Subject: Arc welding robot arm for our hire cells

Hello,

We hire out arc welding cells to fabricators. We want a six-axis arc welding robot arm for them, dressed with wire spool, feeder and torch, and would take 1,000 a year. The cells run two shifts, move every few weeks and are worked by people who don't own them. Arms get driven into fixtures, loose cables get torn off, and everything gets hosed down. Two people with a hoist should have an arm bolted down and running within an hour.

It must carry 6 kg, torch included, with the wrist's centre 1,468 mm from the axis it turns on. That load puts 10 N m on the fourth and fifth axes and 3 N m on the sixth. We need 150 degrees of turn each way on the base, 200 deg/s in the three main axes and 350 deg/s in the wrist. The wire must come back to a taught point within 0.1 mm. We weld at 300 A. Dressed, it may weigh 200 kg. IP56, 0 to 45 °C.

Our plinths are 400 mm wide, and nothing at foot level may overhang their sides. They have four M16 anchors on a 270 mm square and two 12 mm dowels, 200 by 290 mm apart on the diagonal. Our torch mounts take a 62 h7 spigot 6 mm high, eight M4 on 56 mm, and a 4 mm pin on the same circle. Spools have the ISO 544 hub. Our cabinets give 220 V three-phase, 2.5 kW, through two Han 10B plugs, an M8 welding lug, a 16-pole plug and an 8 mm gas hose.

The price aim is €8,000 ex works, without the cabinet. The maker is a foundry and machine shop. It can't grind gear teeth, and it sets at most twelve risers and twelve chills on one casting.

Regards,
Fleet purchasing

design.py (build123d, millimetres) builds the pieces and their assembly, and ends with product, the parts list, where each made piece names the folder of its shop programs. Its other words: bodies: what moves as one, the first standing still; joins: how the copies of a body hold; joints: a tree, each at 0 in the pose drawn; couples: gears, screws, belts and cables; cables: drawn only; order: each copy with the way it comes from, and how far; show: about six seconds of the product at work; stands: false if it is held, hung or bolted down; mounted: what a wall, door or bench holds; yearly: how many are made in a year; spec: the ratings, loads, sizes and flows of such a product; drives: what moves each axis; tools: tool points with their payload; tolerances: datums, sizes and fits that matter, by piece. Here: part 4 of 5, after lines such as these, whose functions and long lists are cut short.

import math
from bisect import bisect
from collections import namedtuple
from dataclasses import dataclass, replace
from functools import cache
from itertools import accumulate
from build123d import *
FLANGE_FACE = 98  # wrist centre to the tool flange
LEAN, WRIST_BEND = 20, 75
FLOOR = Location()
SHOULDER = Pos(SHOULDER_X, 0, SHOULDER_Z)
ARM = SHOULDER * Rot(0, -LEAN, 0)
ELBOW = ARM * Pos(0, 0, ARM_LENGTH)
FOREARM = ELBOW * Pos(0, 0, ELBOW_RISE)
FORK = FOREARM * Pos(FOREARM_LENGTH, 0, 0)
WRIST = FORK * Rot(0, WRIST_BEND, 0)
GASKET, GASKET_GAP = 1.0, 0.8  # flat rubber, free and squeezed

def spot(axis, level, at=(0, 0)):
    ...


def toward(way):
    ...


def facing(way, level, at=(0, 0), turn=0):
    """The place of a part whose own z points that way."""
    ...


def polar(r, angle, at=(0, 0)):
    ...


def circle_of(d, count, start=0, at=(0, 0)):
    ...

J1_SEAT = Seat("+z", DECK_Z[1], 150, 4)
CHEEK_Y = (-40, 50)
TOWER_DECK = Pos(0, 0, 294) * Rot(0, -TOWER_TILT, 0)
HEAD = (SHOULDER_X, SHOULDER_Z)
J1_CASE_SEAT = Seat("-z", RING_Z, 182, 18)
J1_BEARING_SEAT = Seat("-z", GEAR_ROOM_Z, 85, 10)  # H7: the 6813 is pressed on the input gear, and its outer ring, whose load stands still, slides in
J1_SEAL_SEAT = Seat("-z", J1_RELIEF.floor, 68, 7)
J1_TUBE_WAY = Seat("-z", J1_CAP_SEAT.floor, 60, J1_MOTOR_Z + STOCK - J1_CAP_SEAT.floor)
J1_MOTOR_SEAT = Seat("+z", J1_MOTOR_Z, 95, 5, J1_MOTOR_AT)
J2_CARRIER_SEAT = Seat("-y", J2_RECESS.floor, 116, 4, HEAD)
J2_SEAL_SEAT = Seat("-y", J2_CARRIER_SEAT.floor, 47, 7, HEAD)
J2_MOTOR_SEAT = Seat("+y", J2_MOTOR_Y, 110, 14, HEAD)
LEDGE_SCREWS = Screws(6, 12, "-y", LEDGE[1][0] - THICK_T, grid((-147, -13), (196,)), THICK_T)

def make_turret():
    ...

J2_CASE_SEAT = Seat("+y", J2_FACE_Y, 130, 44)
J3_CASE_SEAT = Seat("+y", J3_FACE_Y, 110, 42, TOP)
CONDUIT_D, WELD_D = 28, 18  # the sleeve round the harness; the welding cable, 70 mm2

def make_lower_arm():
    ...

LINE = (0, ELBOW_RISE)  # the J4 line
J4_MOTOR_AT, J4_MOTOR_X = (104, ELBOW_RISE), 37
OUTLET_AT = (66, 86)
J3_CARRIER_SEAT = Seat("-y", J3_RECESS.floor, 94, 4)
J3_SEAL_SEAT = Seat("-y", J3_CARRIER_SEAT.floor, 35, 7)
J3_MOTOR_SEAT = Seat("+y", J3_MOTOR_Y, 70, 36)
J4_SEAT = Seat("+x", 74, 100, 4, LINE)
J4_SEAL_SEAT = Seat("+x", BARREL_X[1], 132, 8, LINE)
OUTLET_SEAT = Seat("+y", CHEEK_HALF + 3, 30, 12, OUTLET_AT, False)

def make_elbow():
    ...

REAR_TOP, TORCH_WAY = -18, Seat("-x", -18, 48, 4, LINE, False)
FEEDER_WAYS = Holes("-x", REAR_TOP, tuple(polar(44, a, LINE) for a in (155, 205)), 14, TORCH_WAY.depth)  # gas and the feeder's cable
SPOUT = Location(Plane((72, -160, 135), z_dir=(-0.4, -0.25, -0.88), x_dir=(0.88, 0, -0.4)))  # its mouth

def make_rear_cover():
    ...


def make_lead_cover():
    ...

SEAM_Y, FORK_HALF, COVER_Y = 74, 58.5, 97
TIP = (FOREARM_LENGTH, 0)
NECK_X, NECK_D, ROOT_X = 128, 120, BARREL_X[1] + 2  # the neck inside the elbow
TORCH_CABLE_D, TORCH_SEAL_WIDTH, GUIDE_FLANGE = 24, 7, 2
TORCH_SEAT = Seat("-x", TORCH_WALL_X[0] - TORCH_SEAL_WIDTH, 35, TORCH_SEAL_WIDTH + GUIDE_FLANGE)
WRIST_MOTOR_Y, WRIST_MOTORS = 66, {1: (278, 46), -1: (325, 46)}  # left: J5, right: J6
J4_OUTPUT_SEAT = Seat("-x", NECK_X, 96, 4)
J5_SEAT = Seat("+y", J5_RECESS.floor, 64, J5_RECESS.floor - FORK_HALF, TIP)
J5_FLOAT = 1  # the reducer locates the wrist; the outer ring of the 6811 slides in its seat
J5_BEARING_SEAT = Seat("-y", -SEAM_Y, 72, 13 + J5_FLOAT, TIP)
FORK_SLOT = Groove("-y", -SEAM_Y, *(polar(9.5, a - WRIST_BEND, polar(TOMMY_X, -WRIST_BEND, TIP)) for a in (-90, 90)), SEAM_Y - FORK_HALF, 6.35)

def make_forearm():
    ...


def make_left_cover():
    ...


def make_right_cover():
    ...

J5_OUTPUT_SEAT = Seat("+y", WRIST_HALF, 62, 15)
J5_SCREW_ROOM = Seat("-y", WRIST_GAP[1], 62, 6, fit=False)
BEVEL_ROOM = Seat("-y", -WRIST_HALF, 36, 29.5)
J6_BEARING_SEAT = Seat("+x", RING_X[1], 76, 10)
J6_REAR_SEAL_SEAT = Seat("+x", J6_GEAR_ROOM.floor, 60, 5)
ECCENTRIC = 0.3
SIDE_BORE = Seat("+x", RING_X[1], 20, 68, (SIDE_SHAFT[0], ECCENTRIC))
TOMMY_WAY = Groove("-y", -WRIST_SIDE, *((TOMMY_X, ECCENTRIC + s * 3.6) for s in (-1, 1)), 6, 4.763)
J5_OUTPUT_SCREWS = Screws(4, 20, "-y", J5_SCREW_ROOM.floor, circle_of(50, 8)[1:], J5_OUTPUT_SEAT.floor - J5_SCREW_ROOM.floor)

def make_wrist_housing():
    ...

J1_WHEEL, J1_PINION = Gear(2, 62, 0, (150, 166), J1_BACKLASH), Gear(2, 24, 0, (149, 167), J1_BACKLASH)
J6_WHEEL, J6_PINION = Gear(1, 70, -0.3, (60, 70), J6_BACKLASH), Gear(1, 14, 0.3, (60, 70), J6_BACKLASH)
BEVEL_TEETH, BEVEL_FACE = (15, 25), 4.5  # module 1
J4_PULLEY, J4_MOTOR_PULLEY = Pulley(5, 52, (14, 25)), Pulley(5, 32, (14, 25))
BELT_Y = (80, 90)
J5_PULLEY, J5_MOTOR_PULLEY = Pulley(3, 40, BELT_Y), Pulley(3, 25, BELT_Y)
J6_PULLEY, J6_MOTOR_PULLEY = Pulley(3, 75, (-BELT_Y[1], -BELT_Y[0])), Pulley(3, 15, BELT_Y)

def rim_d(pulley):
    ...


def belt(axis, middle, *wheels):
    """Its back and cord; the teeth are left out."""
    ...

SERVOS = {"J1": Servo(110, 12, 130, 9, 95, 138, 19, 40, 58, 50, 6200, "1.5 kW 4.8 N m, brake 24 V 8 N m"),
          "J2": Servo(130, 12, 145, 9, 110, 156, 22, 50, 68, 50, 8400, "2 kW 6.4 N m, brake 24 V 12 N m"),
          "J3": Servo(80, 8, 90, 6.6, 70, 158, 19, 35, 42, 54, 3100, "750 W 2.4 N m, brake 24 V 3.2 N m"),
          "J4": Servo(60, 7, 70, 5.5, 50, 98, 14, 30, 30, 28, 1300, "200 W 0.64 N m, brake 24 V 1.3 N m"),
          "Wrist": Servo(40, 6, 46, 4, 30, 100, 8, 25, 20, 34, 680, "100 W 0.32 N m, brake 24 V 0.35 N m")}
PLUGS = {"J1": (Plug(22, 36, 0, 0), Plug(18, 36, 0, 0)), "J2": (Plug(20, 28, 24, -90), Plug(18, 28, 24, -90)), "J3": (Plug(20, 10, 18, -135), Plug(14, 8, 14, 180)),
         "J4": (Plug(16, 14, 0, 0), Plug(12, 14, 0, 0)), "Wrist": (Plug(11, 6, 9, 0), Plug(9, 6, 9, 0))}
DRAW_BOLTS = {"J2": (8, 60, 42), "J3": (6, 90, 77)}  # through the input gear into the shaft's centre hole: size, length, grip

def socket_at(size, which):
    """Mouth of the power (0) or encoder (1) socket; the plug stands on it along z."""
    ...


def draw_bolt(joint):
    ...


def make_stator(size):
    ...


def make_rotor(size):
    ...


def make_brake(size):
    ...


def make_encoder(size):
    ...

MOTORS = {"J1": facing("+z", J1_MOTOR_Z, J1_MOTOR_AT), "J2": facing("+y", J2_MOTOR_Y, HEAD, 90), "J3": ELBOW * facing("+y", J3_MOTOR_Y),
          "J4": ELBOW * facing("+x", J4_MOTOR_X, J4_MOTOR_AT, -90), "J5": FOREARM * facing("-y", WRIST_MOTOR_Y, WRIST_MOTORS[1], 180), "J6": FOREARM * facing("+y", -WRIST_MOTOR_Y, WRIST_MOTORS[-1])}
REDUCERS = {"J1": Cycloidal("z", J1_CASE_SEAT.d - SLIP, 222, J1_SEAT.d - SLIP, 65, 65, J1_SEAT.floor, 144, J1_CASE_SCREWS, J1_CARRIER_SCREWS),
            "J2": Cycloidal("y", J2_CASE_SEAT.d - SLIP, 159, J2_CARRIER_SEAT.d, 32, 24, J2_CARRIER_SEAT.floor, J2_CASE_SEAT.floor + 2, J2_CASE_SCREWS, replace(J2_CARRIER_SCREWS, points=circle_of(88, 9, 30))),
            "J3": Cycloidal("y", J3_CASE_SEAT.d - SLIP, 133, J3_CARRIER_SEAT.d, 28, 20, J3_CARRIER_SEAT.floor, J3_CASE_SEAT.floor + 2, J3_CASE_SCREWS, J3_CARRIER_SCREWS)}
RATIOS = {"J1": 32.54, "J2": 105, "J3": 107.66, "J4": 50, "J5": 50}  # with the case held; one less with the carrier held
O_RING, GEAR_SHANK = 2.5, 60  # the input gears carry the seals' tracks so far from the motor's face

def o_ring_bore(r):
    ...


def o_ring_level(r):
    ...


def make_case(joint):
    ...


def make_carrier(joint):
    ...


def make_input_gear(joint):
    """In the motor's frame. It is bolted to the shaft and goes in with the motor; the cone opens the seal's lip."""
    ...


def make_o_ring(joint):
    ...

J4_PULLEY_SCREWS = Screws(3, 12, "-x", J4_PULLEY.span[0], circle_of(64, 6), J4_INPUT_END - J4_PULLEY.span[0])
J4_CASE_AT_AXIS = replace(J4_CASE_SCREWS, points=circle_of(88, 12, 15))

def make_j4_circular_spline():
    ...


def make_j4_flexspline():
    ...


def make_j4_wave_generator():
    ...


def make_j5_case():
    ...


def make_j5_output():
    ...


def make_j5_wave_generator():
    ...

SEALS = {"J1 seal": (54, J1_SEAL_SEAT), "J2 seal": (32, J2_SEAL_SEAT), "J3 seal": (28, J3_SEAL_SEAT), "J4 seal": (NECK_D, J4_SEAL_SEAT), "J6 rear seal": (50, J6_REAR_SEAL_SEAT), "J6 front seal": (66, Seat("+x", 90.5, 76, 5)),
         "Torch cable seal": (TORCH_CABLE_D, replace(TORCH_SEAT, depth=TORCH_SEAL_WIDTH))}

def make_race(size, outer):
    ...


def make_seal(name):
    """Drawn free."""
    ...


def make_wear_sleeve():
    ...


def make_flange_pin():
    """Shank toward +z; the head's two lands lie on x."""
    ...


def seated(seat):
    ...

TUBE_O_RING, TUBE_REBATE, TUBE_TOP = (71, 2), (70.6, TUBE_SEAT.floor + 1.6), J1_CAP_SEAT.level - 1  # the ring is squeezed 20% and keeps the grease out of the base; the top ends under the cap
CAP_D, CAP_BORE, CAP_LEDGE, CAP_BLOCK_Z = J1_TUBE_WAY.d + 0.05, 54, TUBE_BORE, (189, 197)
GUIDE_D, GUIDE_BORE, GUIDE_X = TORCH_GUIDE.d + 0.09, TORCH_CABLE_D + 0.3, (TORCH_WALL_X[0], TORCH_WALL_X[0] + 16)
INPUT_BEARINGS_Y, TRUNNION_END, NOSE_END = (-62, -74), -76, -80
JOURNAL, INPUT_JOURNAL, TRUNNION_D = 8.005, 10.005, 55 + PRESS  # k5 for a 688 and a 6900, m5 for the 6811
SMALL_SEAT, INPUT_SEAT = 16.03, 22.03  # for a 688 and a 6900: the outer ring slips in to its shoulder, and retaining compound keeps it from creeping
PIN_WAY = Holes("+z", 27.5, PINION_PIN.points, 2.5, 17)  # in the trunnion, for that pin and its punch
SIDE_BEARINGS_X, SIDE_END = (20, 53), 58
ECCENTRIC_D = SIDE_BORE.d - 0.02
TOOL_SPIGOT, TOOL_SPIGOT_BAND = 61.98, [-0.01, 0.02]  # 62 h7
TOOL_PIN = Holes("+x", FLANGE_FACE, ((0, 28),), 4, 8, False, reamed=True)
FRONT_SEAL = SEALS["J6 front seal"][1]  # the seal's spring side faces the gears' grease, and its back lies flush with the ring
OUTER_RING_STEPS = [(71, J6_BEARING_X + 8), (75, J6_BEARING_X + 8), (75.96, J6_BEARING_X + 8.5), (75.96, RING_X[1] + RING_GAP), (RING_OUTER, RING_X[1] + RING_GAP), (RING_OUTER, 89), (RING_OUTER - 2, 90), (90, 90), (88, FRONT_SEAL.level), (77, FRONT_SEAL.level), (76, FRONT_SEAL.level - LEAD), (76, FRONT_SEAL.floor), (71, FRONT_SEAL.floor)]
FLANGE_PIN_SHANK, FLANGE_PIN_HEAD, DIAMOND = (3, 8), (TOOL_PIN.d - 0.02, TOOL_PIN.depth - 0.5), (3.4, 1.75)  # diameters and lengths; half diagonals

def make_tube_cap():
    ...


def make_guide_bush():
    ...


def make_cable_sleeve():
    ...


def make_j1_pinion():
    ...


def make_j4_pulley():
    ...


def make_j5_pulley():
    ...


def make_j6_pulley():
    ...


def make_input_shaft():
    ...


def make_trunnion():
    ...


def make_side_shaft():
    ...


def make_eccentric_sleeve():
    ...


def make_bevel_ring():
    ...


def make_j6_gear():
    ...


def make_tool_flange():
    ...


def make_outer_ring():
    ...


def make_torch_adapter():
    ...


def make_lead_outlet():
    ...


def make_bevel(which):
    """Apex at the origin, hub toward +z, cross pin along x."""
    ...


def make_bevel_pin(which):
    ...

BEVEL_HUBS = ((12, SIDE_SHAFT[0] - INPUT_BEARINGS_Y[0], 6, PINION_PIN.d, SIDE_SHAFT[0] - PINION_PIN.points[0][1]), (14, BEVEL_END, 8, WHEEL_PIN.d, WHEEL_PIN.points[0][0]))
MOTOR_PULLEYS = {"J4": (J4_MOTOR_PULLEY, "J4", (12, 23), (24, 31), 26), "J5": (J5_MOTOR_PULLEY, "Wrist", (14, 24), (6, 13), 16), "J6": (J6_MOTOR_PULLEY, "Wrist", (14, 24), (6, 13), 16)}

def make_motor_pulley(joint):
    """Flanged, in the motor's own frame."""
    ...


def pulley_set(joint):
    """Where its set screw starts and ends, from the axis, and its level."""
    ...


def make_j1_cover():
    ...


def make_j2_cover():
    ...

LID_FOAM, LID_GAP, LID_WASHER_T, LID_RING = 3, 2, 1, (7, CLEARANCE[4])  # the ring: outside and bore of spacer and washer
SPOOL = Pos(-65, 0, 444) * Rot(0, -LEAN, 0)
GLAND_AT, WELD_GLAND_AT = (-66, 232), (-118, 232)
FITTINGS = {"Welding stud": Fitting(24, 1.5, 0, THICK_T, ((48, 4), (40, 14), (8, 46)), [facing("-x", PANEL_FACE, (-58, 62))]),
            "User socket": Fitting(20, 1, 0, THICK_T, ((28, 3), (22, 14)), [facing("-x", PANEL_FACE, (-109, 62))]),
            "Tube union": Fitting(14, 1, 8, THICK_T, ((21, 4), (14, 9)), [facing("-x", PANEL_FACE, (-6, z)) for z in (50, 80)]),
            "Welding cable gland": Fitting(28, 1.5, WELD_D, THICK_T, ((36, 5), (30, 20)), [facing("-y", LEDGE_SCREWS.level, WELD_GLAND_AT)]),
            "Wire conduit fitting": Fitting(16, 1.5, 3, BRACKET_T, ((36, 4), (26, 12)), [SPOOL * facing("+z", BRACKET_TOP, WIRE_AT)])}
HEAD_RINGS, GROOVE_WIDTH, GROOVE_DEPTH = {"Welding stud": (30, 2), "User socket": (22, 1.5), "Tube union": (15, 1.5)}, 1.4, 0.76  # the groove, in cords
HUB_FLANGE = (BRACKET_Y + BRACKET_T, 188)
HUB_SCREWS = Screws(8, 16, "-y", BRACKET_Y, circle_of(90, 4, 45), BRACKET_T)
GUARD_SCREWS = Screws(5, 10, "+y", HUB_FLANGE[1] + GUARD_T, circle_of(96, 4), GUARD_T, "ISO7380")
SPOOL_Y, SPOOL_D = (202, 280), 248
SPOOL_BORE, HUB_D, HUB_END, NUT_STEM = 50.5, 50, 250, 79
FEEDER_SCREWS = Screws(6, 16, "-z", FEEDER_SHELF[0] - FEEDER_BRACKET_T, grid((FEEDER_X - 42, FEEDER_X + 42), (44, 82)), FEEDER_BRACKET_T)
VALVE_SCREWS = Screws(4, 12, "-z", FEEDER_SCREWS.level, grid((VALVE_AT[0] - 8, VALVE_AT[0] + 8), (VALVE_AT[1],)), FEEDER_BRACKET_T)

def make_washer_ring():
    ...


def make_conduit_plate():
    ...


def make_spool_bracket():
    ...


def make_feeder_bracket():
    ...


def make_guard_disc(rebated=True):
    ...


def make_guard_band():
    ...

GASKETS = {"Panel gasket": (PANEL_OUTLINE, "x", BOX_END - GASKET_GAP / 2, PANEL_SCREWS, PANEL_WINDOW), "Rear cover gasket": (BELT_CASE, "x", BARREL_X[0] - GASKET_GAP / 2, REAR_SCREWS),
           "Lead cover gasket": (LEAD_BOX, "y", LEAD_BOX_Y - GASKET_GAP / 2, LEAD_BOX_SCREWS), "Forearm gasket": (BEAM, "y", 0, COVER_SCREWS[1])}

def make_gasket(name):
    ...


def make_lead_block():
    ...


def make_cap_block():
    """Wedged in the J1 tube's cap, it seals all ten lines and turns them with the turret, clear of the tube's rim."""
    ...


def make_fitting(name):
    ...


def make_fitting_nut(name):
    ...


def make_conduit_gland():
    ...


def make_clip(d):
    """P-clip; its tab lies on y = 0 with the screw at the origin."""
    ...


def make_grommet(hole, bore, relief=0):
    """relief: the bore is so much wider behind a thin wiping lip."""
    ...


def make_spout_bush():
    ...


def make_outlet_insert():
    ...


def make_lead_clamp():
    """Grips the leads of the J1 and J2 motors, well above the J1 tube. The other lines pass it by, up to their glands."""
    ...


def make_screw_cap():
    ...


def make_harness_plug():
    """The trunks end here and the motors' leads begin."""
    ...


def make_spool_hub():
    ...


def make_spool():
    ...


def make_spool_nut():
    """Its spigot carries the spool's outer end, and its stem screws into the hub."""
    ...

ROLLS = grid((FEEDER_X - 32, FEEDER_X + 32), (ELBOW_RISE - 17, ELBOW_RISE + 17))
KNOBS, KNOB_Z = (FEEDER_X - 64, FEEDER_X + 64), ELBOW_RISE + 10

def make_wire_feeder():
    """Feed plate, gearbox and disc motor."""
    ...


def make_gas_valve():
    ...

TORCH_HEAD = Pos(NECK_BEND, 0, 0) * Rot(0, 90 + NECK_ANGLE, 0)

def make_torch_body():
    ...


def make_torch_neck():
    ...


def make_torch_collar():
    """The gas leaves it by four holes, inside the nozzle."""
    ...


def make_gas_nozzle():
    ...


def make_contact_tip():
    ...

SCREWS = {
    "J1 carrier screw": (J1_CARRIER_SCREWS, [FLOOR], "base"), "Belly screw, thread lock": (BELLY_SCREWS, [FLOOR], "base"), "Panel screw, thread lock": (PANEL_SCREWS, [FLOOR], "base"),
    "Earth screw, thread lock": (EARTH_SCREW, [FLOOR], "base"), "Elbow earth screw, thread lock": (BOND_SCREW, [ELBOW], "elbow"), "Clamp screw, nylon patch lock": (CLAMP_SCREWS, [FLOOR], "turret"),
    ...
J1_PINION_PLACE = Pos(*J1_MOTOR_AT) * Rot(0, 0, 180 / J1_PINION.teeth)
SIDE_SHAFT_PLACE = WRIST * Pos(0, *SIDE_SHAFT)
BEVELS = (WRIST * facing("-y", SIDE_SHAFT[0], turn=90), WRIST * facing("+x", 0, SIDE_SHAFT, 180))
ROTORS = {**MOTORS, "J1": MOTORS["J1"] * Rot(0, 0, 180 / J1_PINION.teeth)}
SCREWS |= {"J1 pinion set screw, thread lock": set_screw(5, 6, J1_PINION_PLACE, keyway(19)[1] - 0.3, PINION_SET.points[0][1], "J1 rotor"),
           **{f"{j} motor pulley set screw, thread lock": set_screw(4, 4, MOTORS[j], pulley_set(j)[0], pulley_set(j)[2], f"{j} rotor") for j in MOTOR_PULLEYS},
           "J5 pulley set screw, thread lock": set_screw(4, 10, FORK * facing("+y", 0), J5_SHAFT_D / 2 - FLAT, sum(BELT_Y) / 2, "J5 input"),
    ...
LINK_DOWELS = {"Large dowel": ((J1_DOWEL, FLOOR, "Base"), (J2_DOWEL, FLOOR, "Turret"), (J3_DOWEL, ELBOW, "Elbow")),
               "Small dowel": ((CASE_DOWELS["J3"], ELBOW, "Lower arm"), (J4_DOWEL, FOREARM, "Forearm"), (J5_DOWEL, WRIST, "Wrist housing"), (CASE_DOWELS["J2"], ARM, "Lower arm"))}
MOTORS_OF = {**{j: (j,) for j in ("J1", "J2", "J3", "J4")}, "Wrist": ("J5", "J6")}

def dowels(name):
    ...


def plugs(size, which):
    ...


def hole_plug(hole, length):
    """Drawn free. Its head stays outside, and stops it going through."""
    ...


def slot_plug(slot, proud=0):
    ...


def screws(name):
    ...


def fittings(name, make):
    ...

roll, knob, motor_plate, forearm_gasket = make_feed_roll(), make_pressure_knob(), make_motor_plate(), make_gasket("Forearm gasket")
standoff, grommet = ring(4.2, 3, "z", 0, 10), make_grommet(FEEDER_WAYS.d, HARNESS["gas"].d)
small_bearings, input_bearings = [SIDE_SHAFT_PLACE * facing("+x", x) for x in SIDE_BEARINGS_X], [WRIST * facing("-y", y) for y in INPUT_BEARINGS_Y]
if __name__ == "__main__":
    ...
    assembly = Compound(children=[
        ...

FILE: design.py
        facing("+z", o_ring_level(REDUCERS["J1"])) * make_o_ring("J1"),  # J1 O-ring
        seated(J1_BEARING_SEAT) * make_race("6813", 0),  # J1 bearing inner
        seated(J1_BEARING_SEAT) * make_race("6813", 1),  # J1 bearing outer
        seated(J1_SEAL_SEAT) * make_seal("J1 seal"),  # J1 seal
        FLOOR * make_turret(),  # Turret
        FLOOR * make_tube_cap(),  # J1 tube cap
        FLOOR * make_cap_block(),  # Cap block
        FLOOR * make_lead_clamp(),  # Lead clamp
        MOTORS["J1"] * make_stator("J1"),  # J1 stator
        ROTORS["J1"] * make_rotor("J1"),  # J1 rotor
        MOTORS["J1"] * make_brake("J1"),  # J1 brake
        MOTORS["J1"] * make_encoder("J1"),  # J1 encoder
        J1_PINION_PLACE * make_j1_pinion(),  # J1 pinion
        TOWER_DECK * make_j1_cover(),  # J1 dust cover
        MOTORS["J2"] * make_stator("J2"),  # J2 stator
        MOTORS["J2"] * make_rotor("J2"),  # J2 rotor
        MOTORS["J2"] * make_brake("J2"),  # J2 brake
        MOTORS["J2"] * make_encoder("J2"),  # J2 encoder
        facing("+y", CHEEK_Y[1], HEAD) * make_j2_cover(),  # J2 dust cover
        seated(J2_SEAL_SEAT) * make_seal("J2 seal"),  # J2 seal
        SHOULDER * make_carrier("J2"),  # J2 reducer carrier
        ARM * make_case("J2"),  # J2 reducer case
        MOTORS["J2"] * make_input_gear("J2"),  # J2 input gear
        ARM * facing("+y", o_ring_level(REDUCERS["J2"])) * make_o_ring("J2"),  # J2 O-ring
        FLOOR * make_conduit_plate(),  # Conduit plate
        facing("-y", LEDGE_SCREWS.level, GLAND_AT) * make_conduit_gland(),  # Conduit gland
        *fittings("Welding cable gland", make_fitting),  # Welding cable gland
        *fittings("Welding cable gland", make_fitting_nut),  # Welding cable gland nut
        SPOOL * make_spool_bracket(),  # Spool bracket
        *fittings("Wire conduit fitting", make_fitting),  # Wire conduit fitting
        *fittings("Wire conduit fitting", make_fitting_nut),  # Wire conduit fitting nut
        SPOOL * make_spool_hub(),  # Spool hub
        SPOOL * make_guard_disc(),  # Guard disc
        SPOOL * make_guard_band(),  # Guard band
        SPOOL * make_spool(),  # Wire spool
        SPOOL * facing("+y", SPOOL_Y[1], turn=10) * make_spool_nut(),  # Spool nut
        ARM * make_lower_arm(),  # Lower arm
        *[place * make_clip(WELD_D) for place in SCREWS["Clip screw, thread lock"][1][:2]],  # Cable clip
        *[place * make_clip(CONDUIT_D) for place in SCREWS["Clip screw, thread lock"][1][2:]],  # Conduit clip
        ELBOW * make_case("J3"),  # J3 reducer case
        ELBOW * make_carrier("J3"),  # J3 reducer carrier
        MOTORS["J3"] * make_input_gear("J3"),  # J3 input gear
        ELBOW * make_washer_ring(),  # J3 washer ring
        ELBOW * facing("+y", o_ring_level(REDUCERS["J3"])) * make_o_ring("J3"),  # J3 O-ring
        ELBOW * make_elbow(),  # Elbow
        ELBOW * seated(J3_SEAL_SEAT) * make_seal("J3 seal"),  # J3 seal
        MOTORS["J3"] * make_stator("J3"),  # J3 stator
        MOTORS["J3"] * make_rotor("J3"),  # J3 rotor
        MOTORS["J3"] * make_brake("J3"),  # J3 brake
        MOTORS["J3"] * make_encoder("J3"),  # J3 encoder
        MOTORS["J4"] * make_stator("J4"),  # J4 stator
        MOTORS["J4"] * make_rotor("J4"),  # J4 rotor
        MOTORS["J4"] * make_brake("J4"),  # J4 brake
        MOTORS["J4"] * make_encoder("J4"),  # J4 encoder
        MOTORS["J4"] * make_motor_pulley("J4"),  # J4 motor pulley
        FOREARM * make_j4_pulley(),  # J4 pulley
        ELBOW * belt("x", sum(J4_PULLEY.span) / 2, (J4_PULLEY, LINE), (J4_MOTOR_PULLEY, J4_MOTOR_AT)),  # J4 belt
        FOREARM * make_j4_circular_spline(),  # J4 circular spline
        FOREARM * make_j4_flexspline(),  # J4 flexspline
        FOREARM * make_j4_wave_generator(),  # J4 wave generator
        ELBOW * seated(J4_SEAL_SEAT) * make_seal("J4 seal"),  # J4 seal
        ELBOW * make_gasket("Rear cover gasket"),  # Rear cover gasket
        ELBOW * make_rear_cover(),  # Elbow rear cover
        ELBOW * seated(TORCH_WAY) * make_grommet(TORCH_WAY.d, TORCH_CABLE_D, 6),  # Torch cable grommet
        *[ELBOW * facing("-x", REAR_TOP + FEEDER_WAYS.depth, p) * grommet for p in FEEDER_WAYS.points],  # Small grommet
        ELBOW * make_harness_plug(),  # Harness plug
        ELBOW * make_gasket("Lead cover gasket"),  # Lead cover gasket
        ELBOW * make_lead_cover(),  # Elbow lead cover
        ELBOW * Pos(spot("y", OUTLET_SEAT.level, OUTLET_AT)) * make_lead_outlet(),  # Lead outlet
        ELBOW * Pos(spot("y", OUTLET_SEAT.level, OUTLET_AT)) * make_outlet_insert(),  # Outlet insert
        ELBOW * SPOUT * make_spout_bush(),  # Spout bush
        ELBOW * make_feeder_bracket(),  # Feeder bracket
        ELBOW * make_wire_feeder(),  # Wire feeder
        *[ELBOW * Pos(x, 0, z) * roll for x, z in ROLLS],  # Feed roll
        *[ELBOW * Pos(x, 8, KNOB_Z) * knob for x in KNOBS],  # Pressure knob
        ELBOW * make_gas_valve(),  # Gas valve
        FOREARM * make_forearm(),  # Forearm
        FOREARM * make_lead_block(),  # Lead block
        FOREARM * make_guide_bush(),  # Torch cable bush
        FOREARM * facing("+x", TORCH_SEAT.level) * make_seal("Torch cable seal"),  # Torch cable seal
        FOREARM * slot_plug(FORK_SLOT),  # Fork plug
        FOREARM * make_wear_sleeve(),  # J4 wear sleeve
        FOREARM * make_cable_sleeve(),  # J4 cable sleeve
        *[MOTORS[j] * make_stator("Wrist") for j in ("J5", "J6")],  # Wrist stator
        *[MOTORS[j] * make_rotor("Wrist") for j in ("J5", "J6")],  # Wrist rotor
        *[MOTORS[j] * make_brake("Wrist") for j in ("J5", "J6")],  # Wrist brake
        *[MOTORS[j] * make_encoder("Wrist") for j in ("J5", "J6")],  # Wrist encoder
        *[FOREARM * Pos(spot("y", s * WRIST_MOTOR_Y, at)) * Rot(0, 0, 90 - 90 * s) * motor_plate for s, at in WRIST_MOTORS.items()],  # Motor plate
        MOTORS["J5"] * make_motor_pulley("J5"),  # J5 motor pulley
        MOTORS["J6"] * make_motor_pulley("J6"),  # J6 motor pulley
        FORK * make_j5_pulley(),  # J5 pulley
        WRIST * make_j6_pulley(),  # J6 pulley
        FOREARM * belt("y", sum(BELT_Y) / 2, (J5_PULLEY, TIP), (J5_MOTOR_PULLEY, WRIST_MOTORS[1])),  # J5 belt
        FOREARM * belt("y", -sum(BELT_Y) / 2, (J6_PULLEY, TIP), (J6_MOTOR_PULLEY, WRIST_MOTORS[-1])),  # J6 belt
        *[FOREARM * Pos(0, s * (SEAM_Y + GASKET_GAP / 2), 0) * forearm_gasket for s in (1, -1)],  # Forearm gasket
        FOREARM * make_left_cover(),  # Forearm left cover
        FOREARM * make_right_cover(),  # Forearm right cover
        FORK * make_j5_case(),  # J5 reducer case
        WRIST * make_j5_output(),  # J5 reducer output
        FORK * make_j5_wave_generator(),  # J5 wave generator
        FOREARM * seated(J5_BEARING_SEAT) * Pos(0, 0, J5_FLOAT) * make_race("6811", 0),  # J5 bearing inner
        FOREARM * seated(J5_BEARING_SEAT) * Pos(0, 0, J5_FLOAT) * make_race("6811", 1),  # J5 bearing outer
        WRIST * make_wrist_housing(),  # Wrist housing
        WRIST * seated(J5_SCREW_ROOM) * make_screw_cap(),  # J5 screw cap
        WRIST * make_trunnion(),  # Trunnion
        WRIST * hole_plug(PIN_WAY, 4),  # Pin hole plug
        WRIST * slot_plug(TOMMY_WAY, 1),  # Tommy hole plug
        WRIST * make_input_shaft(),  # J6 input shaft
        BEVELS[0] * make_bevel(0),  # Bevel pinion
        BEVELS[1] * make_bevel(1),  # Bevel wheel
        BEVELS[0] * Pos(0, 0, BEVEL_HUBS[0][4]) * make_bevel_pin(0),  # Bevel pinion pin
        BEVELS[1] * Pos(0, 0, BEVEL_HUBS[1][4]) * make_bevel_pin(1),  # Bevel wheel pin
        SIDE_SHAFT_PLACE * make_side_shaft(),  # J6 pinion shaft
        WRIST * Pos(0, *SIDE_BORE.at) * make_eccentric_sleeve(),  # Eccentric sleeve
        SIDE_SHAFT_PLACE * make_bevel_ring(),  # Bevel ring
        *[place * make_race("688", 0) for place in small_bearings],  # Small bearing inner
        *[place * make_race("688", 1) for place in small_bearings],  # Small bearing outer
        *[place * make_race("6900", 0) for place in input_bearings],  # Input bearing inner
        *[place * make_race("6900", 1) for place in input_bearings],  # Input bearing outer
        WRIST * seated(J6_REAR_SEAL_SEAT) * make_seal("J6 rear seal"),  # J6 rear seal
        WRIST * make_j6_gear(),  # J6 gear
        WRIST * seated(J6_BEARING_SEAT) * make_race("RA6008", 0),  # J6 bearing inner
        WRIST * seated(J6_BEARING_SEAT) * make_race("RA6008", 1),  # J6 bearing outer
        WRIST * make_tool_flange(),  # Tool flange
        WRIST * make_outer_ring(),  # Outer ring
        WRIST * facing("-x", FRONT_SEAL.level) * make_seal("J6 front seal"),  # J6 front seal
        WRIST * facing("+x", FLANGE_FACE, TOOL_PIN.points[0]) * make_flange_pin(),  # Flange pin
        WRIST * make_torch_adapter(),  # Torch adapter
        WRIST * make_torch_body(),  # Torch body
        WRIST * make_torch_neck(),  # Torch neck

        WRIST * TORCH_HEAD * make_torch_collar(),  # Torch collar
        WRIST * TORCH_HEAD * make_gas_nozzle(),  # Gas nozzle
        WRIST * TORCH_HEAD * make_contact_tip(),  # Contact tip
        *dowels("Large dowel"),  # Large dowel
        *dowels("Small dowel"),  # Small dowel
        *plugs("J1", 0),  # J1 power plug
        *plugs("J1", 1),  # J1 encoder plug
        *plugs("J2", 0),  # J2 power plug
        *plugs("J2", 1),  # J2 encoder plug
        *plugs("J3", 0),  # J3 power plug
        *plugs("J3", 1),  # J3 encoder plug
        *plugs("J4", 0),  # J4 power plug
        *plugs("J4", 1),  # J4 encoder plug
        *plugs("Wrist", 0),  # Wrist power plug
        *plugs("Wrist", 1),  # Wrist encoder plug
        *screws("J1 carrier screw"),  # J1 carrier screw
        *screws("Belly screw, thread lock"),  # Belly screw, thread lock
        *screws("Panel screw, thread lock"),  # Panel screw, thread lock
        *screws("Socket screw, thread lock"),  # Socket screw, thread lock
        *screws("Board screw, thread lock"),  # Board screw, thread lock
        *screws("Name plate screw, thread lock"),  # Name plate screw, thread lock
        *screws("J1 case screw"),  # J1 case screw
        *screws("J1 motor screw"),  # J1 motor screw
        *screws("J1 cover screw, nylon patch lock"),  # J1 cover screw, nylon patch lock
        *screws("J2 carrier screw"),  # J2 carrier screw
        *screws("J2 motor screw"),  # J2 motor screw
        *screws("J2 cover screw, nylon patch lock"),  # J2 cover screw, nylon patch lock
        *screws("Conduit plate screw, thread lock"),  # Conduit plate screw, thread lock
        *screws("Gland screw, thread lock"),  # Gland screw, thread lock
        *screws("Spool bracket screw, thread lock"),  # Spool bracket screw, thread lock
        *screws("Hub screw, thread lock"),  # Hub screw, thread lock
        *screws("Guard screw, nylon patch lock"),  # Guard screw, nylon patch lock
        *screws("J2 case screw"),  # J2 case screw
        *screws("J3 case screw"),  # J3 case screw
        *screws("Clip screw, thread lock"),  # Clip screw, thread lock
        *screws("J3 carrier screw"),  # J3 carrier screw
        *screws("J3 motor screw"),  # J3 motor screw
        *screws("J4 case screw"),  # J4 case screw
        *screws("J4 motor screw, thread lock"),  # J4 motor screw, thread lock
        *screws("Rear cover screw, thread lock"),  # Rear cover screw, thread lock
        *screws("Lead cover screw, thread lock"),  # Lead cover screw, thread lock
        *screws("Outlet screw, nylon patch lock"),  # Outlet screw, nylon patch lock
        *screws("Plug screw, nylon patch lock"),  # Plug screw, nylon patch lock
        *screws("Feeder bracket screw, thread lock"),  # Feeder bracket screw, thread lock
        *screws("Feeder screw, thread lock"),  # Feeder screw, thread lock
        *screws("Valve screw, thread lock"),  # Valve screw, thread lock
        *screws("J4 pulley screw, thread lock"),  # J4 pulley screw, thread lock
        *screws("J4 output screw"),  # J4 output screw
        *screws("J5 case screw"),  # J5 case screw
        *screws("J5 motor screw, thread lock"),  # J5 motor screw, thread lock
        *screws("J6 motor screw, thread lock"),  # J6 motor screw, thread lock
        *screws("J5 plate screw, thread lock"),  # J5 plate screw, thread lock
        *screws("J6 plate screw, thread lock"),  # J6 plate screw, thread lock
        *screws("Left cover screw, thread lock"),  # Left cover screw, thread lock
        *screws("Right cover screw, thread lock"),  # Right cover screw, thread lock
        *screws("J5 output screw"),  # J5 output screw
        *screws("Trunnion screw, thread lock"),  # Trunnion screw, thread lock
        *screws("Outer ring screw, thread lock"),  # Outer ring screw, thread lock
        *screws("J6 pulley screw, thread lock"),  # J6 pulley screw, thread lock
        *screws("Flange screw, thread lock"),  # Flange screw, thread lock
        *screws("Adapter screw, thread lock"),  # Adapter screw, thread lock
        *screws("Torch screw, thread lock"),  # Torch screw, thread lock
        *screws("J1 pinion set screw, thread lock"),  # J1 pinion set screw, thread lock
        *screws("J5 pulley set screw, thread lock"),  # J5 pulley set screw, thread lock
        *screws("Sleeve set screw, thread lock"),  # Sleeve set screw, thread lock
        *screws("J2 draw bolt, thread lock"),  # J2 draw bolt, thread lock
        *screws("J3 draw bolt, thread lock"),  # J3 draw bolt, thread lock
        *screws("J2 outlet plug, thread lock"),  # J2 outlet plug, thread lock
        *screws("J3 outlet plug, thread lock"),  # J3 outlet plug, thread lock
        *screws("Grease plug, thread lock"),  # Grease plug, thread lock
        *screws("J1 grease plug, thread lock"),  # J1 grease plug, thread lock
        *screws("Earth screw, thread lock"),  # Earth screw, thread lock
        *screws("Elbow earth screw, thread lock"),  # Elbow earth screw, thread lock
        *screws("Clamp screw, nylon patch lock"),  # Clamp screw, nylon patch lock
        *screws("Battery lid screw, nylon patch lock"),  # Battery lid screw, nylon patch lock
        *screws("J4 motor pulley set screw, thread lock"),  # J4 motor pulley set screw, thread lock
        *screws("J5 motor pulley set screw, thread lock"),  # J5 motor pulley set screw, thread lock
        *screws("J6 motor pulley set screw, thread lock"),  # J6 motor pulley set screw, thread lock
    ])

# ================================================================ the product
BLUE, BLACK, MATT, SMOKED = "#1f60bc paint", "black paint", "black plastic", "#4a4a4c clear plastic"

PLUG_USES = ("power", "encoder")


def place(frame, *point):
    return [round(v, 3) for v in (frame * Pos(*point)).position]


def aim(frame, *way):
    return [round(v, 6) for v in (Location((0, 0, 0), frame.orientation) * Pos(Vector(*way).normalized())).position]


def copies(name, count=0):
    count = count or (len(SCREWS[name][0].points) * len(SCREWS[name][1]) if name in SCREWS else 1)
    return [f"{name}-{k + 1}" for k in range(count)]


def named(*names):
    return [c for n in names for c in ([n] if n[-1].isdigit() else copies(n))]


def made(material, finish=None, **more):
    return {"material": material, **({"finish": finish} if finish else {}), **more}


def bought(name, finish, grams, material="steel", **more):
    return {"bought": name, "finish": finish, "material": material, "grams": round(grams, 1), **more}


def thread(male, d, pitch, start, end):
    return {"male": male, "d": d, "pitch": pitch, "from": start, "to": end}


def servo_pieces(size):
    s = SERVOS[size]
    name = f"AC servo motor, {s.flange} flange, 220 V {s.rating}, 17-bit absolute encoder, thermal protector"
    tapped = {"threads": [thread(False, 4, 0.7, (*p, 0), (*p, s.plate)) for p in circle_of(s.circle, 4, 45)]} if s.hole == 4 else {}
    centre = {"threads": draw_bolt(size).threads()} if size in DRAW_BOLTS else {}
    return {f"{size} stator": bought(name, "#2b2c2e paint", 0.6 * s.grams, **tapped), f"{size} rotor": bought(name, "steel", 0.2 * s.grams, **centre),
            **{f"{size} {use} plug": bought(f"keyed servo {use} plug, {plug.d} across, IP67", MATT, 0.04 * plug.d ** 2, "PBT-GF30") for use, plug in zip(PLUG_USES, PLUGS[size])},
            f"{size} brake": bought(name, "#2b2c2e paint", 0.16 * s.grams), f"{size} encoder": bought(name, MATT, 0.04 * s.grams, "PBT-GF30")}


def cycloidal_pieces(joint, name, grams, gear):
    return {f"{joint} reducer case": bought(name, "steel", 0.45 * (grams - gear)), f"{joint} reducer carrier": bought(name, "steel", 0.55 * (grams - gear), threads=REDUCERS[joint].carrier_screws.threads()),
            f"{joint} input gear": bought(name, "steel", gear), f"{joint} O-ring": {"bought": f"ORING {o_ring_bore(REDUCERS[joint])}x{O_RING}", "material": "rubber NBR"}}


def fitting_pieces(name, what, finish, grams, material):
    f = FITTINGS[name]
    return {name: bought(what, finish, grams, material, threads=[thread(True, f.d, f.pitch, (0, 0, 0), (0, 0, -f.wall - 8))]),
            f"{name} nut": bought(f"lock nut M{f.d}x{f.pitch}", "nickel", 0.4 * f.d, "brass", threads=[thread(False, f.d, f.pitch, (0, 0, -f.wall), (0, 0, -f.wall - 5))])}


def bearing_pieces(name, what, grams):
    return {f"{name} inner": bought(what, "steel", 0.45 * grams), f"{name} outer": bought(what, "steel", 0.55 * grams)}


MADE = {"Base": made("cast iron", BLUE), "Turret": made("ductile iron", BLUE), "Lower arm": made("ductile iron", BLUE),
        **{n: made("aluminium A356", BLUE) for n in ("Elbow", "Elbow rear cover", "Elbow lead cover", "Forearm", "Forearm left cover", "Forearm right cover", "Wrist housing")},
        **{n: made("mild steel S235", BLUE) for n in ("Belly plate", "Connector plate", "Battery lid")}, "J3 washer ring": made("wear steel 450 HB", "steel"),
        **{n: made("mild steel S235", "#2f3032 paint") for n in ("Conduit plate", "Spool bracket")}, "Feeder bracket": made("aluminium 5052-H32", "#2f3032 paint"),
        "Motor plate": made("mild steel S235", "zinc steel"), "Name plate": made("aluminium 5052-H32", "aluminium"),
        **{n: made("rubber NBR", "black rubber") for n in GASKETS}, "Battery lid gasket": made("foam", "black rubber"),
        **{n: made("rubber NBR", "black rubber") for n in ("Belly gasket", "Harness block", "Lead block")},
        "J1 dust cover": made("ABS", "#2c2d2f plastic"), "J2 dust cover": made("ABS", "#2c2d2f plastic"),
        "Guard disc": made("PC", SMOKED), "Guard band": made("PC", SMOKED),
        "J1 cable tube": made("steel C45", "steel"), "J4 cable sleeve": made("acetal (POM)", MATT), "Lead outlet": made("acetal (POM)", MATT),
        **{n: made("case-hardening steel 16MnCr5", "steel") for n in ("J1 pinion", "J1 wheel", "J6 pinion shaft", "J6 gear")},
        **{n: made("aluminium 6061-T6", "aluminium") for n in ("J4 pulley", "J5 pulley", "J6 pulley")}, **{n: made("steel C45", "steel") for n in ("Eccentric sleeve", "Bevel ring")},
        "J6 input shaft": made("alloy steel 42CrMo4", "steel"), "Trunnion": made("aluminium 7075-T6", "aluminium"), "Tool flange": made("alloy steel 42CrMo4", "blackened steel"),
        "Outer ring": made("steel C45", "blackened steel"), "Torch adapter": made("aluminium 6061-T6", "#1c1c1e anodised"),
        "Encoder battery board": made("FR4", "green"), "J1 tube cap": made("steel C45", "zinc steel"), "Torch cable bush": made("acetal (POM)", MATT),
        **{n: made("rubber NBR", "black rubber") for n in ("Cap block", "Tommy hole plug", "Fork plug")}}
J4_UNIT, J5_UNIT = "hollow strain wave reducer size 32, 50:1, bore 56, with crossed roller bearing", "strain wave reducer size 17, 50:1, with crossed roller bearing"
FEEDER, TORCH = "four-roll wire feeder with gear motor 24 V 80 W and encoder, feed plate insulated from its foot", "air-cooled through-arm MIG torch 350 A with shock sensor"
PIECES = {
    **{name: {"folder": name.lower().replace(" ", "_"), **piece} for name, piece in MADE.items()},
    **{name: {"bought": f"{s.kind} M{s.d}x{s.length}"} for name, (s, _, _) in SCREWS.items()},
    **{name: piece for size in SERVOS for name, piece in servo_pieces(size).items()},
    **cycloidal_pieces("J1", "hollow cycloidal reducer size 50C, 32.54:1, 490 N m, with main bearings", 14600, 450),
    **cycloidal_pieces("J2", "cycloidal reducer size 42N, 105:1, 412 N m, with main bearings", 6600, 340),
    **cycloidal_pieces("J3", "cycloidal reducer size 25N, 107.66:1, 245 N m, with main bearings", 3800, 300),
    "J4 circular spline": bought(J4_UNIT, "steel", 1300, threads=J4_CASE_AT_AXIS.threads()), "J4 flexspline": bought(J4_UNIT, "steel", 900),
    "J4 wave generator": bought(J4_UNIT, "steel", 900, threads=J4_PULLEY_SCREWS.threads()),
    "J5 reducer case": bought(J5_UNIT, "steel", 290), "J5 reducer output": bought(J5_UNIT, "steel", 330, threads=J5_OUTPUT_SCREWS.threads()), "J5 wave generator": bought(J5_UNIT, "steel", 90),
    **bearing_pieces("J1 bearing", "ball bearing 6813, 65 x 85 x 10", 130), **bearing_pieces("J5 bearing", "sealed ball bearing 6811-2RS, 55 x 72 x 9", 83),
    **bearing_pieces("J6 bearing", "crossed roller bearing RA6008, 60 x 76 x 8", 90), "Small bearing inner": {"bought": "BEARING 688"}, "Small bearing outer": {"bought": "BEARING 688"},
    **bearing_pieces("Input bearing", "sealed ball bearing 6900-2RS, 10 x 22 x 6", 10), "J4 wear sleeve": bought(f"hardened and ground shaft sleeve for a lip seal, {NECK_D} x 12", "stainless steel", 10, "stainless steel"),
    **{name: bought(f"lip seal {shaft} x {seat.d} x {seat.depth}, NBR", "black rubber", 0.3 * seat.d, "rubber NBR") for name, (shaft, seat) in SEALS.items()},
    **{f"{j} motor pulley": bought(f"flanged timing pulley HTD {p.pitch}M, {p.teeth} teeth", "aluminium", 0.05 * rim_d(p) ** 2, "aluminium",
                                   threads=[thread(False, 4, 0.7, (pulley_set(j)[0], 0, pulley_set(j)[2]), (pulley_set(j)[1], 0, pulley_set(j)[2]))]) for j, (p, *_) in MOTOR_PULLEYS.items()},
    "J4 belt": bought("toothed belt HTD 5M, 420 long, 9 wide", "black rubber", 15, "rubber CR"), "J5 belt": bought("toothed belt HTD 3M, 822 long, 9 wide", "black rubber", 18, "rubber CR"),
    "J6 belt": bought("toothed belt HTD 3M, 768 long, 9 wide", "black rubber", 17, "rubber CR"),
    **{name: bought(f"steel bevel gear with hardened and lapped teeth, module 1, {teeth} teeth", "steel", 0.7 * teeth) for name, teeth in zip(("Bevel pinion", "Bevel wheel"), BEVEL_TEETH)},
    **{name: bought(f"coiled spring pin ISO 8748, {d} x {hub}", "blackened steel", 0.15 * d) for name, (hub, _, _, d, _) in zip(("Bevel pinion pin", "Bevel wheel pin"), BEVEL_HUBS)},
    "Power socket": bought("heavy-duty connector Han 10B, coded bulkhead housing with gasket collar, IP66 when locked, male modules, 6 x 40 A and 25 x 10 A, 250 V", "#c9cbcd paint", 210, "aluminium"),
    "Encoder socket": bought("heavy-duty connector Han 10B, coded bulkhead housing with gasket collar, IP66 when locked, female 42-pole insert", "#c9cbcd paint", 190, "aluminium"),
    "Socket gasket": bought("flange gasket for a Han 10B housing", "black rubber", 2, "rubber NBR"),
    **{f"{name} O-ring": {"bought": "ORING {}x{}".format(*size), "material": "rubber NBR"} for name, size in HEAD_RINGS.items()},
    **fitting_pieces("Welding stud", "insulated welding feed-through terminal M8, 350 A", MATT, 120, "PA6-GF30"), **fitting_pieces("User socket", "circular panel socket, front O-ring type, IP67, 16 poles, 5 A", "nickel", 40, "brass"),
    **fitting_pieces("Tube union", "bulkhead push-in union for 8 mm tube", "nickel", 22, "brass"), **fitting_pieces("Welding cable gland", "cable gland M28", MATT, 20, "PA6"),
    **fitting_pieces("Wire conduit fitting", "insulating wire conduit fitting M16", "#c8c8cc plastic", 20, "PA6-GF30"),
    "Conduit gland": bought(f"flanged conduit gland {CONDUIT_D}", MATT, 30, "PA6"), "Standoff": {"bought": "STANDOFF M3x10"},
    "Lead clamp": bought("split cable clamp with rubber inserts, four cables", MATT, 25, "PA6"), "Earth lug": bought("crimped ring lug M5", "nickel", 2, "copper"),
    "Tube O-ring": {"bought": "ORING {}x{}".format(*TUBE_O_RING), "material": "rubber NBR"},
    **{name: bought(what, "black rubber", grams, "rubber NBR") for name, what, grams in (("Small grommet", "split grommet for a 14 hole, bore 8", 1), ("Spout bush", f"split sealing grommet {CONDUIT_D}", 6),
                                                                                        ("Outlet insert", "split gland insert 24, four cables", 5), ("Pin hole plug", "headed sealing plug for a 2.5 hole", 0.1))},
    "Lid spacer": bought("spacer for M4, {} x {} x {}".format(*LID_RING[::-1], LID_GAP), "stainless steel", 0.4, "stainless steel"),
    "Lid sealing washer": bought("bonded sealing washer for M4, {} x {} x {}, steel with an NBR lip".format(*LID_RING[::-1], LID_WASHER_T), "zinc steel", 0.2),
    "Flange pin": bought(f"hardened diamond locating pin, shank {FLANGE_PIN_SHANK[0]} m6 x {FLANGE_PIN_SHANK[1]}, head {TOOL_PIN.d} f7 x {FLANGE_PIN_HEAD[1]}", "steel", 1),
    **{name: {"bought": f"ISO2338 {d.d}x{d.length}"} for name, ((d, _, _), *_) in LINK_DOWELS.items()},
    "Cable clip": bought(f"P-clip {WELD_D}", "stainless steel", 12, "stainless steel"), "Conduit clip": bought(f"P-clip {CONDUIT_D}", "stainless steel", 17, "stainless steel"),
    "J5 screw cap": bought("end cap seal 62 x 6, NBR", "#1f60bc rubber", 9, "rubber NBR"), "Torch cable grommet": bought("split grommet for a 48 hole, with a wiping lip of 24", "black rubber", 14, "rubber NBR"),
    "Harness plug": bought("keyed multi-pole connector pair, 64 poles, 16 A, with a shut-off tube coupling, in a panel clip", "white plastic", 45, "PA6"),
    "Spool hub": bought(f"wire spool hub {HUB_D} with drive pin, drag brake and brass thread inserts", MATT, 650, "PA6-GF30", threads=[*HUB_SCREWS.threads(), *GUARD_SCREWS.threads(), thread(False, 36, 4, (0, HUB_END, 0), (0, HUB_FLANGE[0], 0))]),
    "Spool nut": bought("spool hub nut with an M36 stem", MATT, 110, "PA6-GF30", threads=[thread(True, 36, 4, (0, 0, -6), (0, 0, -NUT_STEM))]),
    "Wire spool": bought("spool of welding wire 1.0, 10 kg", "#353638 plastic", 10500, "PS", prop=True),
    "Wire feeder": bought(FEEDER, "#c4c4c4 paint", 3800, "aluminium", threads=[*FEEDER_SCREWS.threads(), *(thread(False, 10, 1.5, (x, 8, KNOB_Z), (x, 8, KNOB_Z + 12)) for x in KNOBS)]),
    "Feed roll": bought(FEEDER, "steel", 80),
    "Pressure knob": bought(FEEDER, "#c8c8cc plastic", 35, "PA6", threads=[thread(True, 10, 1.5, (0, 0, 0), (0, 0, 20))]),
    "Gas valve": bought("shielding gas solenoid valve 24 V 5 W", BLACK, 160, "brass", threads=VALVE_SCREWS.threads()),
    "Torch body": bought(TORCH, MATT, 900, "PA6-GF30"), "Torch neck": bought(TORCH, BLACK, 260, "copper"), "Torch collar": bought(TORCH, "brass", 70, "brass"),
    "Gas nozzle": bought(TORCH, "nickel", 70, "copper"), "Contact tip": bought(TORCH, "copper", 14, "copper")}


def servo(size, copy=1):
    return [f"{size} {part}-{copy}" for part in ("stator", "brake", "encoder")]


def plug_pair(size, copy=1):
    return [f"{size} {use} plug-{copy}" for use in PLUG_USES]


FEEDER_PARTS = [*named("Wire feeder"), *copies("Feed roll", 4), *copies("Pressure knob", 2)]
TORCH_PARTS = named("Torch body", "Torch neck", "Torch collar", "Gas nozzle", "Contact tip")
BODIES = {
    "base": named("Base"),
    "turret": [*named("Turret", "J1 reducer case", "J1 O-ring", "J1 bearing outer", "J1 seal", "J1 tube cap", "Cap block", "Lead clamp", "Large dowel-2", "J1 dust cover", "J2 dust cover", "J2 seal", "J2 reducer carrier", "Conduit plate", "Conduit gland", "Welding cable gland", "Welding cable gland nut",
                      "Spool bracket", "Wire conduit fitting", "Wire conduit fitting nut", "Spool hub", "Guard disc", "Guard band", "Wire spool", "Spool nut"), *servo("J1"), *servo("J2"), *plug_pair("J1"), *plug_pair("J2")],
    "lower arm": [*named("Lower arm", "J2 reducer case", "J2 O-ring", "J3 reducer case", "J3 O-ring", "Small dowel-1", "Small dowel-4"), *copies("Cable clip", 2), *copies("Conduit clip", 4)],
    "elbow": [*named("Elbow", "J3 reducer carrier", "J3 seal", "J4 belt", "J4 circular spline", "J4 seal", "Rear cover gasket", "Elbow rear cover", "Torch cable grommet", "Harness plug", "Lead cover gasket", "Elbow lead cover", "Lead outlet", "Feeder bracket", "Gas valve"),
              *named("Outlet insert", "Spout bush", "Earth lug-2", "J3 washer ring", "Large dowel-3"), *copies("Small grommet", 2), *servo("J3"), *servo("J4"), *plug_pair("J3"), *plug_pair("J4"), *FEEDER_PARTS],
    "forearm": [*named("Forearm", "J4 flexspline", "J4 cable sleeve", "Lead block", "Torch cable seal", "J5 belt", "J6 belt", "Forearm left cover", "Forearm right cover", "J5 reducer case", "J5 bearing outer"),
                *named("J4 wear sleeve", "Small dowel-2", "Torch cable bush", "Fork plug"), *copies("Motor plate", 2), *copies("Forearm gasket", 2), *servo("Wrist"), *servo("Wrist", 2), *plug_pair("Wrist"), *plug_pair("Wrist", 2)],
    "wrist": [*named("Wrist housing", "J5 reducer output", "J5 bearing inner", "J5 screw cap", "Trunnion", "Pin hole plug", "Tommy hole plug", "Eccentric sleeve", "J6 rear seal", "J6 bearing outer", "Outer ring", "J6 front seal", "Small dowel-3"),
              *copies("Small bearing outer", 2), *copies("Input bearing outer", 2)],
    "flange": [*named("Tool flange", "J6 gear", "J6 bearing inner", "Flange pin", "Torch adapter"), *TORCH_PARTS],
    "J1 input": named("J1 input gear", "J1 wheel", "J1 bearing inner"), "J1 rotor": named("J1 rotor", "J1 pinion"), "J2 rotor": named("J2 rotor", "J2 input gear"), "J3 rotor": named("J3 rotor", "J3 input gear"),
    "J4 input": named("J4 wave generator", "J4 pulley"), "J4 rotor": named("J4 rotor", "J4 motor pulley"), "J5 input": named("J5 wave generator", "J5 pulley"), "J5 rotor": named("Wrist rotor-1", "J5 motor pulley"),
    "J6 side shaft": named("J6 pinion shaft", "Bevel wheel", "Bevel wheel pin", "Bevel ring", "Small bearing inner-1", "Small bearing inner-2"),
    "J6 input": named("J6 input shaft", "Bevel pinion", "Bevel pinion pin", "J6 pulley", "Input bearing inner-1", "Input bearing inner-2"), "J6 rotor": named("Wrist rotor-2", "J6 motor pulley")}
for screw_name, (_, _, body_name) in SCREWS.items():
    BODIES[body_name] += copies(screw_name)


def hinge(name, on, moves, frame, way, limits=None):
    return {"name": name, "type": "hinge", "on": on, "moves": moves, "at": place(frame, 0, 0, 0), "axis": aim(frame, *toward(way)), **({"range": limits} if limits else {})}


def spinner(name, on, frame, way="+z"):
    return hinge(name, on, name, frame, way)


# Where two of them would bring the torch or the arm onto the turret, the base or the floor, the controller stops sooner
JOINTS = [hinge("J1", "base", "turret", Pos(0, 0, 110), "+z", [-168, 168]), hinge("J2", "turret", "lower arm", SHOULDER * Pos(0, -50, 0), "+y", [90 + LEAN - 170, 90 + LEAN + 50]),
          hinge("J3", "lower arm", "elbow", ELBOW * Pos(0, -55, 0), "-y", [-78, 150]), hinge("J4", "elbow", "forearm", FOREARM * Pos(115, 0, 0), "+x", [-190, 190]),
          hinge("J5", "forearm", "wrist", FORK, "+y", [-110 - WRIST_BEND, 130 - WRIST_BEND]), hinge("J6", "wrist", "flange", WRIST * Pos(76, 0, 0), "+x", [-190, 190]),
          spinner("J1 input", "turret", Pos(0, 0, 160)), spinner("J1 rotor", "turret", MOTORS["J1"]), spinner("J2 rotor", "turret", MOTORS["J2"]), spinner("J3 rotor", "elbow", MOTORS["J3"]),
          spinner("J4 input", "elbow", FOREARM * Pos(90, 0, 0), "+x"), spinner("J4 rotor", "elbow", MOTORS["J4"]), spinner("J5 input", "forearm", FORK * Pos(0, 70, 0), "+y"), spinner("J5 rotor", "forearm", MOTORS["J5"], "-z"),
          spinner("J6 side shaft", "wrist", SIDE_SHAFT_PLACE * Pos(40, 0, 0), "+x"), spinner("J6 input", "wrist", WRIST * Pos(0, -70, 0), "-y"), spinner("J6 rotor", "forearm", MOTORS["J6"], "-z")]


def couple(follows, drive, follower, driver, **how):
    return {"follows": follows, "drive": drive, "between": named(follower, driver), **how}


# J6's belt passes J5, so turning J5 alone also turns the flange by 3/25 of that angle, which the controller takes out; these couples leave it out
COUPLES = [couple("J1 input", "J1", "J1 input gear", "J1 reducer case", ratio=-RATIOS["J1"], unit=True), couple("J1 rotor", "J1 input", "J1 pinion", "J1 wheel", ratio=-J1_WHEEL.teeth / J1_PINION.teeth),
           couple("J2 rotor", "J2", "J2 input gear", "J2 reducer case", ratio=1 - RATIOS["J2"], unit=True), couple("J3 rotor", "J3", "J3 input gear", "J3 reducer carrier", ratio=1 - RATIOS["J3"], unit=True),
           couple("J4 input", "J4", "J4 wave generator", "J4 flexspline", ratio=-RATIOS["J4"], unit=True), couple("J4 rotor", "J4 input", "J4 motor pulley", "J4 pulley", belt="J4 belt-1"),
           couple("J5 input", "J5", "J5 wave generator", "J5 reducer output", ratio=-RATIOS["J5"], unit=True), couple("J5 rotor", "J5 input", "J5 motor pulley", "J5 pulley", belt="J5 belt-1"),
           couple("J6 side shaft", "J6", "J6 pinion shaft", "J6 gear", ratio=-J6_WHEEL.teeth / J6_PINION.teeth), couple("J6 input", "J6 side shaft", "Bevel pinion", "Bevel wheel", ratio=-BEVEL_TEETH[1] / BEVEL_TEETH[0]),
           couple("J6 rotor", "J6 input", "J6 motor pulley", "J6 pulley", belt="J6 belt-1")]
# Torque: the motor's, times the whole ratio (84, 104, 107, 81, 80, 42), less 20 to 30% of losses; or what the gearing bears, where that is less:
# the reducers at J2 and J5 and at the peaks of J3 and J4, and at J6 the bevel gears and the side shaft's bearings (450 N at the peak, of 590 N static).
DRIVES = [{"joint": joint, "by": [f"{size} stator-{copy}", f"{size} rotor-{copy}"], "rated": rated, "peak": peak, "speed": speed, "brake": True, **({"with": "J5"} if joint == "J6" else {})}
          for joint, size, copy, rated, peak, speed in (("J1", "J1", 1, 310, 930, 230), ("J2", "J2", 1, 412, 1029, 230), ("J3", "J3", 1, 205, 610, 230), ("J4", "J4", 1, 36, 92, 430), ("J5", "Wrist", 1, 16, 34, 430), ("J6", "Wrist", 2, 7, 14, 630))]

JOINS = [[*named(a, b), how] for a, b, how in (
    # The guard's band is bonded into the disc's rebate with clear two-part polyurethane, which doesn't craze polycarbonate.
    *((f"Standoff-{k}", "Battery lid", "press") for k in (1, 2, 3, 4)), ("Guard band", "Guard disc", "glue"), ("Flange pin", "Torch adapter", "press"),
    ("Harness block", "Base", "press"), ("Lead block", "Forearm", "press"), ("Torch cable seal", "Forearm", "press"), ("Outlet insert", "Lead outlet", "press"), ("Spout bush", "Elbow lead cover", "press"),
    ("J1 tube cap", "Turret", "press"), ("Cap block", "J1 tube cap", "press"), ("Torch cable bush", "Forearm", "press"), ("Fork plug", "Forearm", "press"),
    ("J1 seal", "Turret", "press"), ("J2 seal", "Turret", "press"), ("J3 seal", "Elbow", "press"), ("J4 seal", "Elbow", "press"), ("J6 rear seal", "Wrist housing", "press"), ("J6 front seal", "Outer ring", "press"), ("J5 screw cap", "Wrist housing", "press"),
    # The grommets button into their holes
    *((grommet_copy, "Elbow rear cover", "press") for grommet_copy in ("Torch cable grommet", *copies("Small grommet", 2))), ("Pin hole plug", "Trunnion", "press"), ("Tommy hole plug", "Wrist housing", "press"),
    ("J1 bearing inner", "J1 input gear", "press"), ("J1 wheel", "J1 input gear", "press"), ("J5 bearing inner", "Trunnion", "press"),
    ("J4 wear sleeve", "Forearm", "press"), *((f"{name}-{k}", link, "press") for name, pins in LINK_DOWELS.items() for k, (_, _, link) in enumerate(pins, 1)),
    *((f"{gear} pin", other, "press") for gear, shaft in (("Bevel pinion", "J6 input shaft"), ("Bevel wheel", "J6 pinion shaft")) for other in (gear, shaft)),
    *((f"{size} {use} plug-{k}", f"{size} {'stator' if size in ('J3', 'J4') and use == 'power' else 'encoder'}-{k}", "press") for size, joints in MOTORS_OF.items() for k in range(1, len(joints) + 1) for use in PLUG_USES),
    *(join for k in (1, 2) for name, shaft, seat in (("Small bearing", "J6 pinion shaft", "Eccentric sleeve"), ("Input bearing", "J6 input shaft", "Trunnion"))
      for join in ((f"{name} inner-{k}", shaft, "press"), (f"{name} outer-{k}", seat, "glue"))))]


def bored(seat, size="H7", position=0.05):
    return {"at": spot(seat.way, (seat.level + seat.floor) / 2, seat.at), "d": seat.d, "size": size, "position": position}


def fitted(axis, level, d, size, at=(0, 0)):
    return {"at": spot(axis, level, (at[0] + d / 2, at[1])), "size": size}


def faced(axis, level, radius):
    return {"at": spot(axis, level, (0, radius)), "place": 0.05}


def datums(seat, clock):
    """The seat's floor and wall, and the wall of a second seat that clocks the piece."""
    return [spot(seat.way, seat.floor, polar(seat.d / 2 - 3, 90, seat.at)), *(spot(s.way, (s.level + s.floor) / 2, polar(s.d / 2, 90, s.at)) for s in (seat, clock))]


def in_line(carrier, motor, size, position):
    return [fitted(carrier.way, (carrier.level + carrier.floor) / 2, carrier.d, size, carrier.at), bored(motor, size, position)]


# The castings alone centre the input gears of J2 and J3, so the carrier's seat is the datum of the motor's, and both are transition fits on spigots of the full size.
# The turret's two are ground in one holding: the gear stands 0.02 off centre at most. The elbow's are bored from a zero probed in the shaft way: 0.035.
DATUMS = {"Turret": {"datums": datums(J2_CARRIER_SEAT, J1_CASE_SEAT)}, "Elbow": {"datums": datums(J3_CARRIER_SEAT, J4_SEAT)}}
K7 = [-0.025, 0.01]  # the ISO fit, at 94
# Seats and journals that are drawn with their press hold JS6 or js5 on that size. The fork's two tips are bored in line, in one set-up.
CLOSE_SIZES = {"Base": [bored(J1_SEAT)],
               "Turret": [*(bored(seat, position=0.08) for seat in (J1_CASE_SEAT, J1_MOTOR_SEAT, J1_TUBE_WAY, J1_BEARING_SEAT)), *in_line(J2_CARRIER_SEAT, J2_MOTOR_SEAT, "JS6", 0.02)],
               "J1 tube cap": [fitted("z", 190, CAP_D, "js7")], "Torch cable bush": [fitted("x", 252, GUIDE_D, "js8"), fitted("x", 252, GUIDE_BORE, "H9")],
               "Lower arm": [bored(seat, position=0.12) for seat in (J2_CASE_SEAT, J3_CASE_SEAT)], "Elbow": [*in_line(J3_CARRIER_SEAT, J3_MOTOR_SEAT, K7, 0.05), bored(J4_SEAT)],
               "Forearm": [bored(seat, position=0.08) for seat in (J4_OUTPUT_SEAT, J5_SEAT, J5_BEARING_SEAT)],
               "Wrist housing": [*(bored(seat, position=0.03) for seat in (J5_OUTPUT_SEAT, BEVEL_ROOM)), bored(J6_BEARING_SEAT), bored(SIDE_BORE), faced("x", J6_BEARING_SEAT.floor, 37.25)],
               "Outer ring": [faced("x", OUTER_RING_STEPS[0][1], 36.5)], "Tool flange": [fitted("x", FLANGE_FACE - 3, TOOL_SPIGOT, TOOL_SPIGOT_BAND)],
               "Trunnion": [fitted("y", -65, TRUNNION_D, "js6"), *(fitted("y", y - 3, INPUT_SEAT, "JS6") for y in INPUT_BEARINGS_Y)],
               "Eccentric sleeve": [fitted("x", 28, ECCENTRIC_D, "js6"), *(fitted("x", x + 2.5, SMALL_SEAT, "JS6", (0, -ECCENTRIC)) for x in SIDE_BEARINGS_X)],
               "J6 input shaft": [fitted("y", -70, INPUT_JOURNAL, "js5")], "J6 pinion shaft": [fitted("x", 40, JOURNAL, "js5")]}


def put(frame, way, *names, travel=300):
    return {"put": [c for n in names for c in ([n] if n[0] == "@" else named(n))], "from": aim(frame, *toward(way)), "travel": travel}


def steered(frame, name, *moves):
    return {"put": copies(name), "path": [[Vector(move).length * v for v in aim(frame, *move)] for move in moves]}


def drive(name):
    s, frames, _ = SCREWS[name]
    each = len(s.points)
    return [put(frame, s.way, *copies(name)[k * each:(k + 1) * each], travel=60 if s.kind == "ISO4026" else 400) for k, frame in enumerate(frames)]


def group(name, *steps):
    return {"group": name, "steps": [{"put": named(*steps[0])}, *steps[1:]]}


def ringed(name):
    """Each fitting gets its O-ring on the bench."""
    return [group(f"{name} {k}", [f"{name}-{k}"], put(frame, "-z", f"{name} O-ring-{k}", travel=20)) for k, frame in enumerate(FITTINGS[name].places, 1)]


def fit(name):
    return [step for k, frame in enumerate(FITTINGS[name].places, 1)
            for step in (put(frame, "+z", f"@{name} {k}" if name in HEAD_RINGS else f"{name}-{k}", travel=80), put(frame, "-z", f"{name} nut-{k}", travel=14))]


def motor(size, copy=1):
    return [*servo(size, copy), f"{size} rotor-{copy}"]

def plug_in(joint, copy=1):
    size = joint if joint in SERVOS else "Wrist"
    return [put(MOTORS[joint] * socket_at(size, which), "+z", name, travel=12) for which, name in enumerate(plug_pair(size, copy))]


def pin(name, copy):
    dowel, frame, _ = LINK_DOWELS[name][copy - 1]
    return put(frame, dowel.way, f"{name}-{copy}")


def geared_motor(joint):
    frame = MOTORS[joint]
    return [group(f"{joint} motor", motor(joint), put(frame, "-z", f"{joint} input gear"), *drive(f"{joint} draw bolt, thread lock")),
            put(frame, "+z", f"@{joint} motor"), *drive(f"{joint} motor screw"), *plug_in(joint), *drive(f"{joint} outlet plug, thread lock")]


def wrist_motor(joint, copy, way):
    """It is plugged outside the bay."""
    return [group(f"{joint} motor", motor("Wrist", copy), put(FOREARM, way, f"Motor plate-{copy}"), *drive(f"{joint} motor screw, thread lock"), put(FOREARM, way, f"{joint} motor pulley"),
                  *drive(f"{joint} motor pulley set screw, thread lock"), *plug_in(joint, copy)),
            put(FOREARM, way, f"@{joint} motor"), *drive(f"{joint} plate screw, thread lock"), {"put": named(f"{joint} belt"), "in_place": "wound"}]


def bearing(name, copy=1):
    return f"{name} inner-{copy}", f"{name} outer-{copy}"


def reducer(joint, frame, way, *more):
    return group(f"{joint} reducer", [f"{joint} reducer {part}" for part in ("case", "carrier")], put(frame, way, f"{joint} O-ring"), *more)


# The harness is laid into its slit blocks and split grommets, with its plugs on, before the covers and plates go on, and the torch cable last; cables have no steps here
ORDER = [
    {"put": named("Base")}, pin("Large dowel", 1), put(FLOOR, "+z", "Tube O-ring"), put(FLOOR, "+z", "J1 cable tube"), put(FLOOR, "+z", "Name plate"), *drive("Name plate screw, thread lock"),
    # Wheel and bearing are pressed on the input gear while it stands on the anvil by itself.
    group("J1 input", ["J1 input gear"], put(FLOOR, "+z", "J1 wheel"), put(FLOOR, "+z", *bearing("J1 bearing"))), reducer("J1", FLOOR, "+z", put(FLOOR, "+z", "@J1 input")),
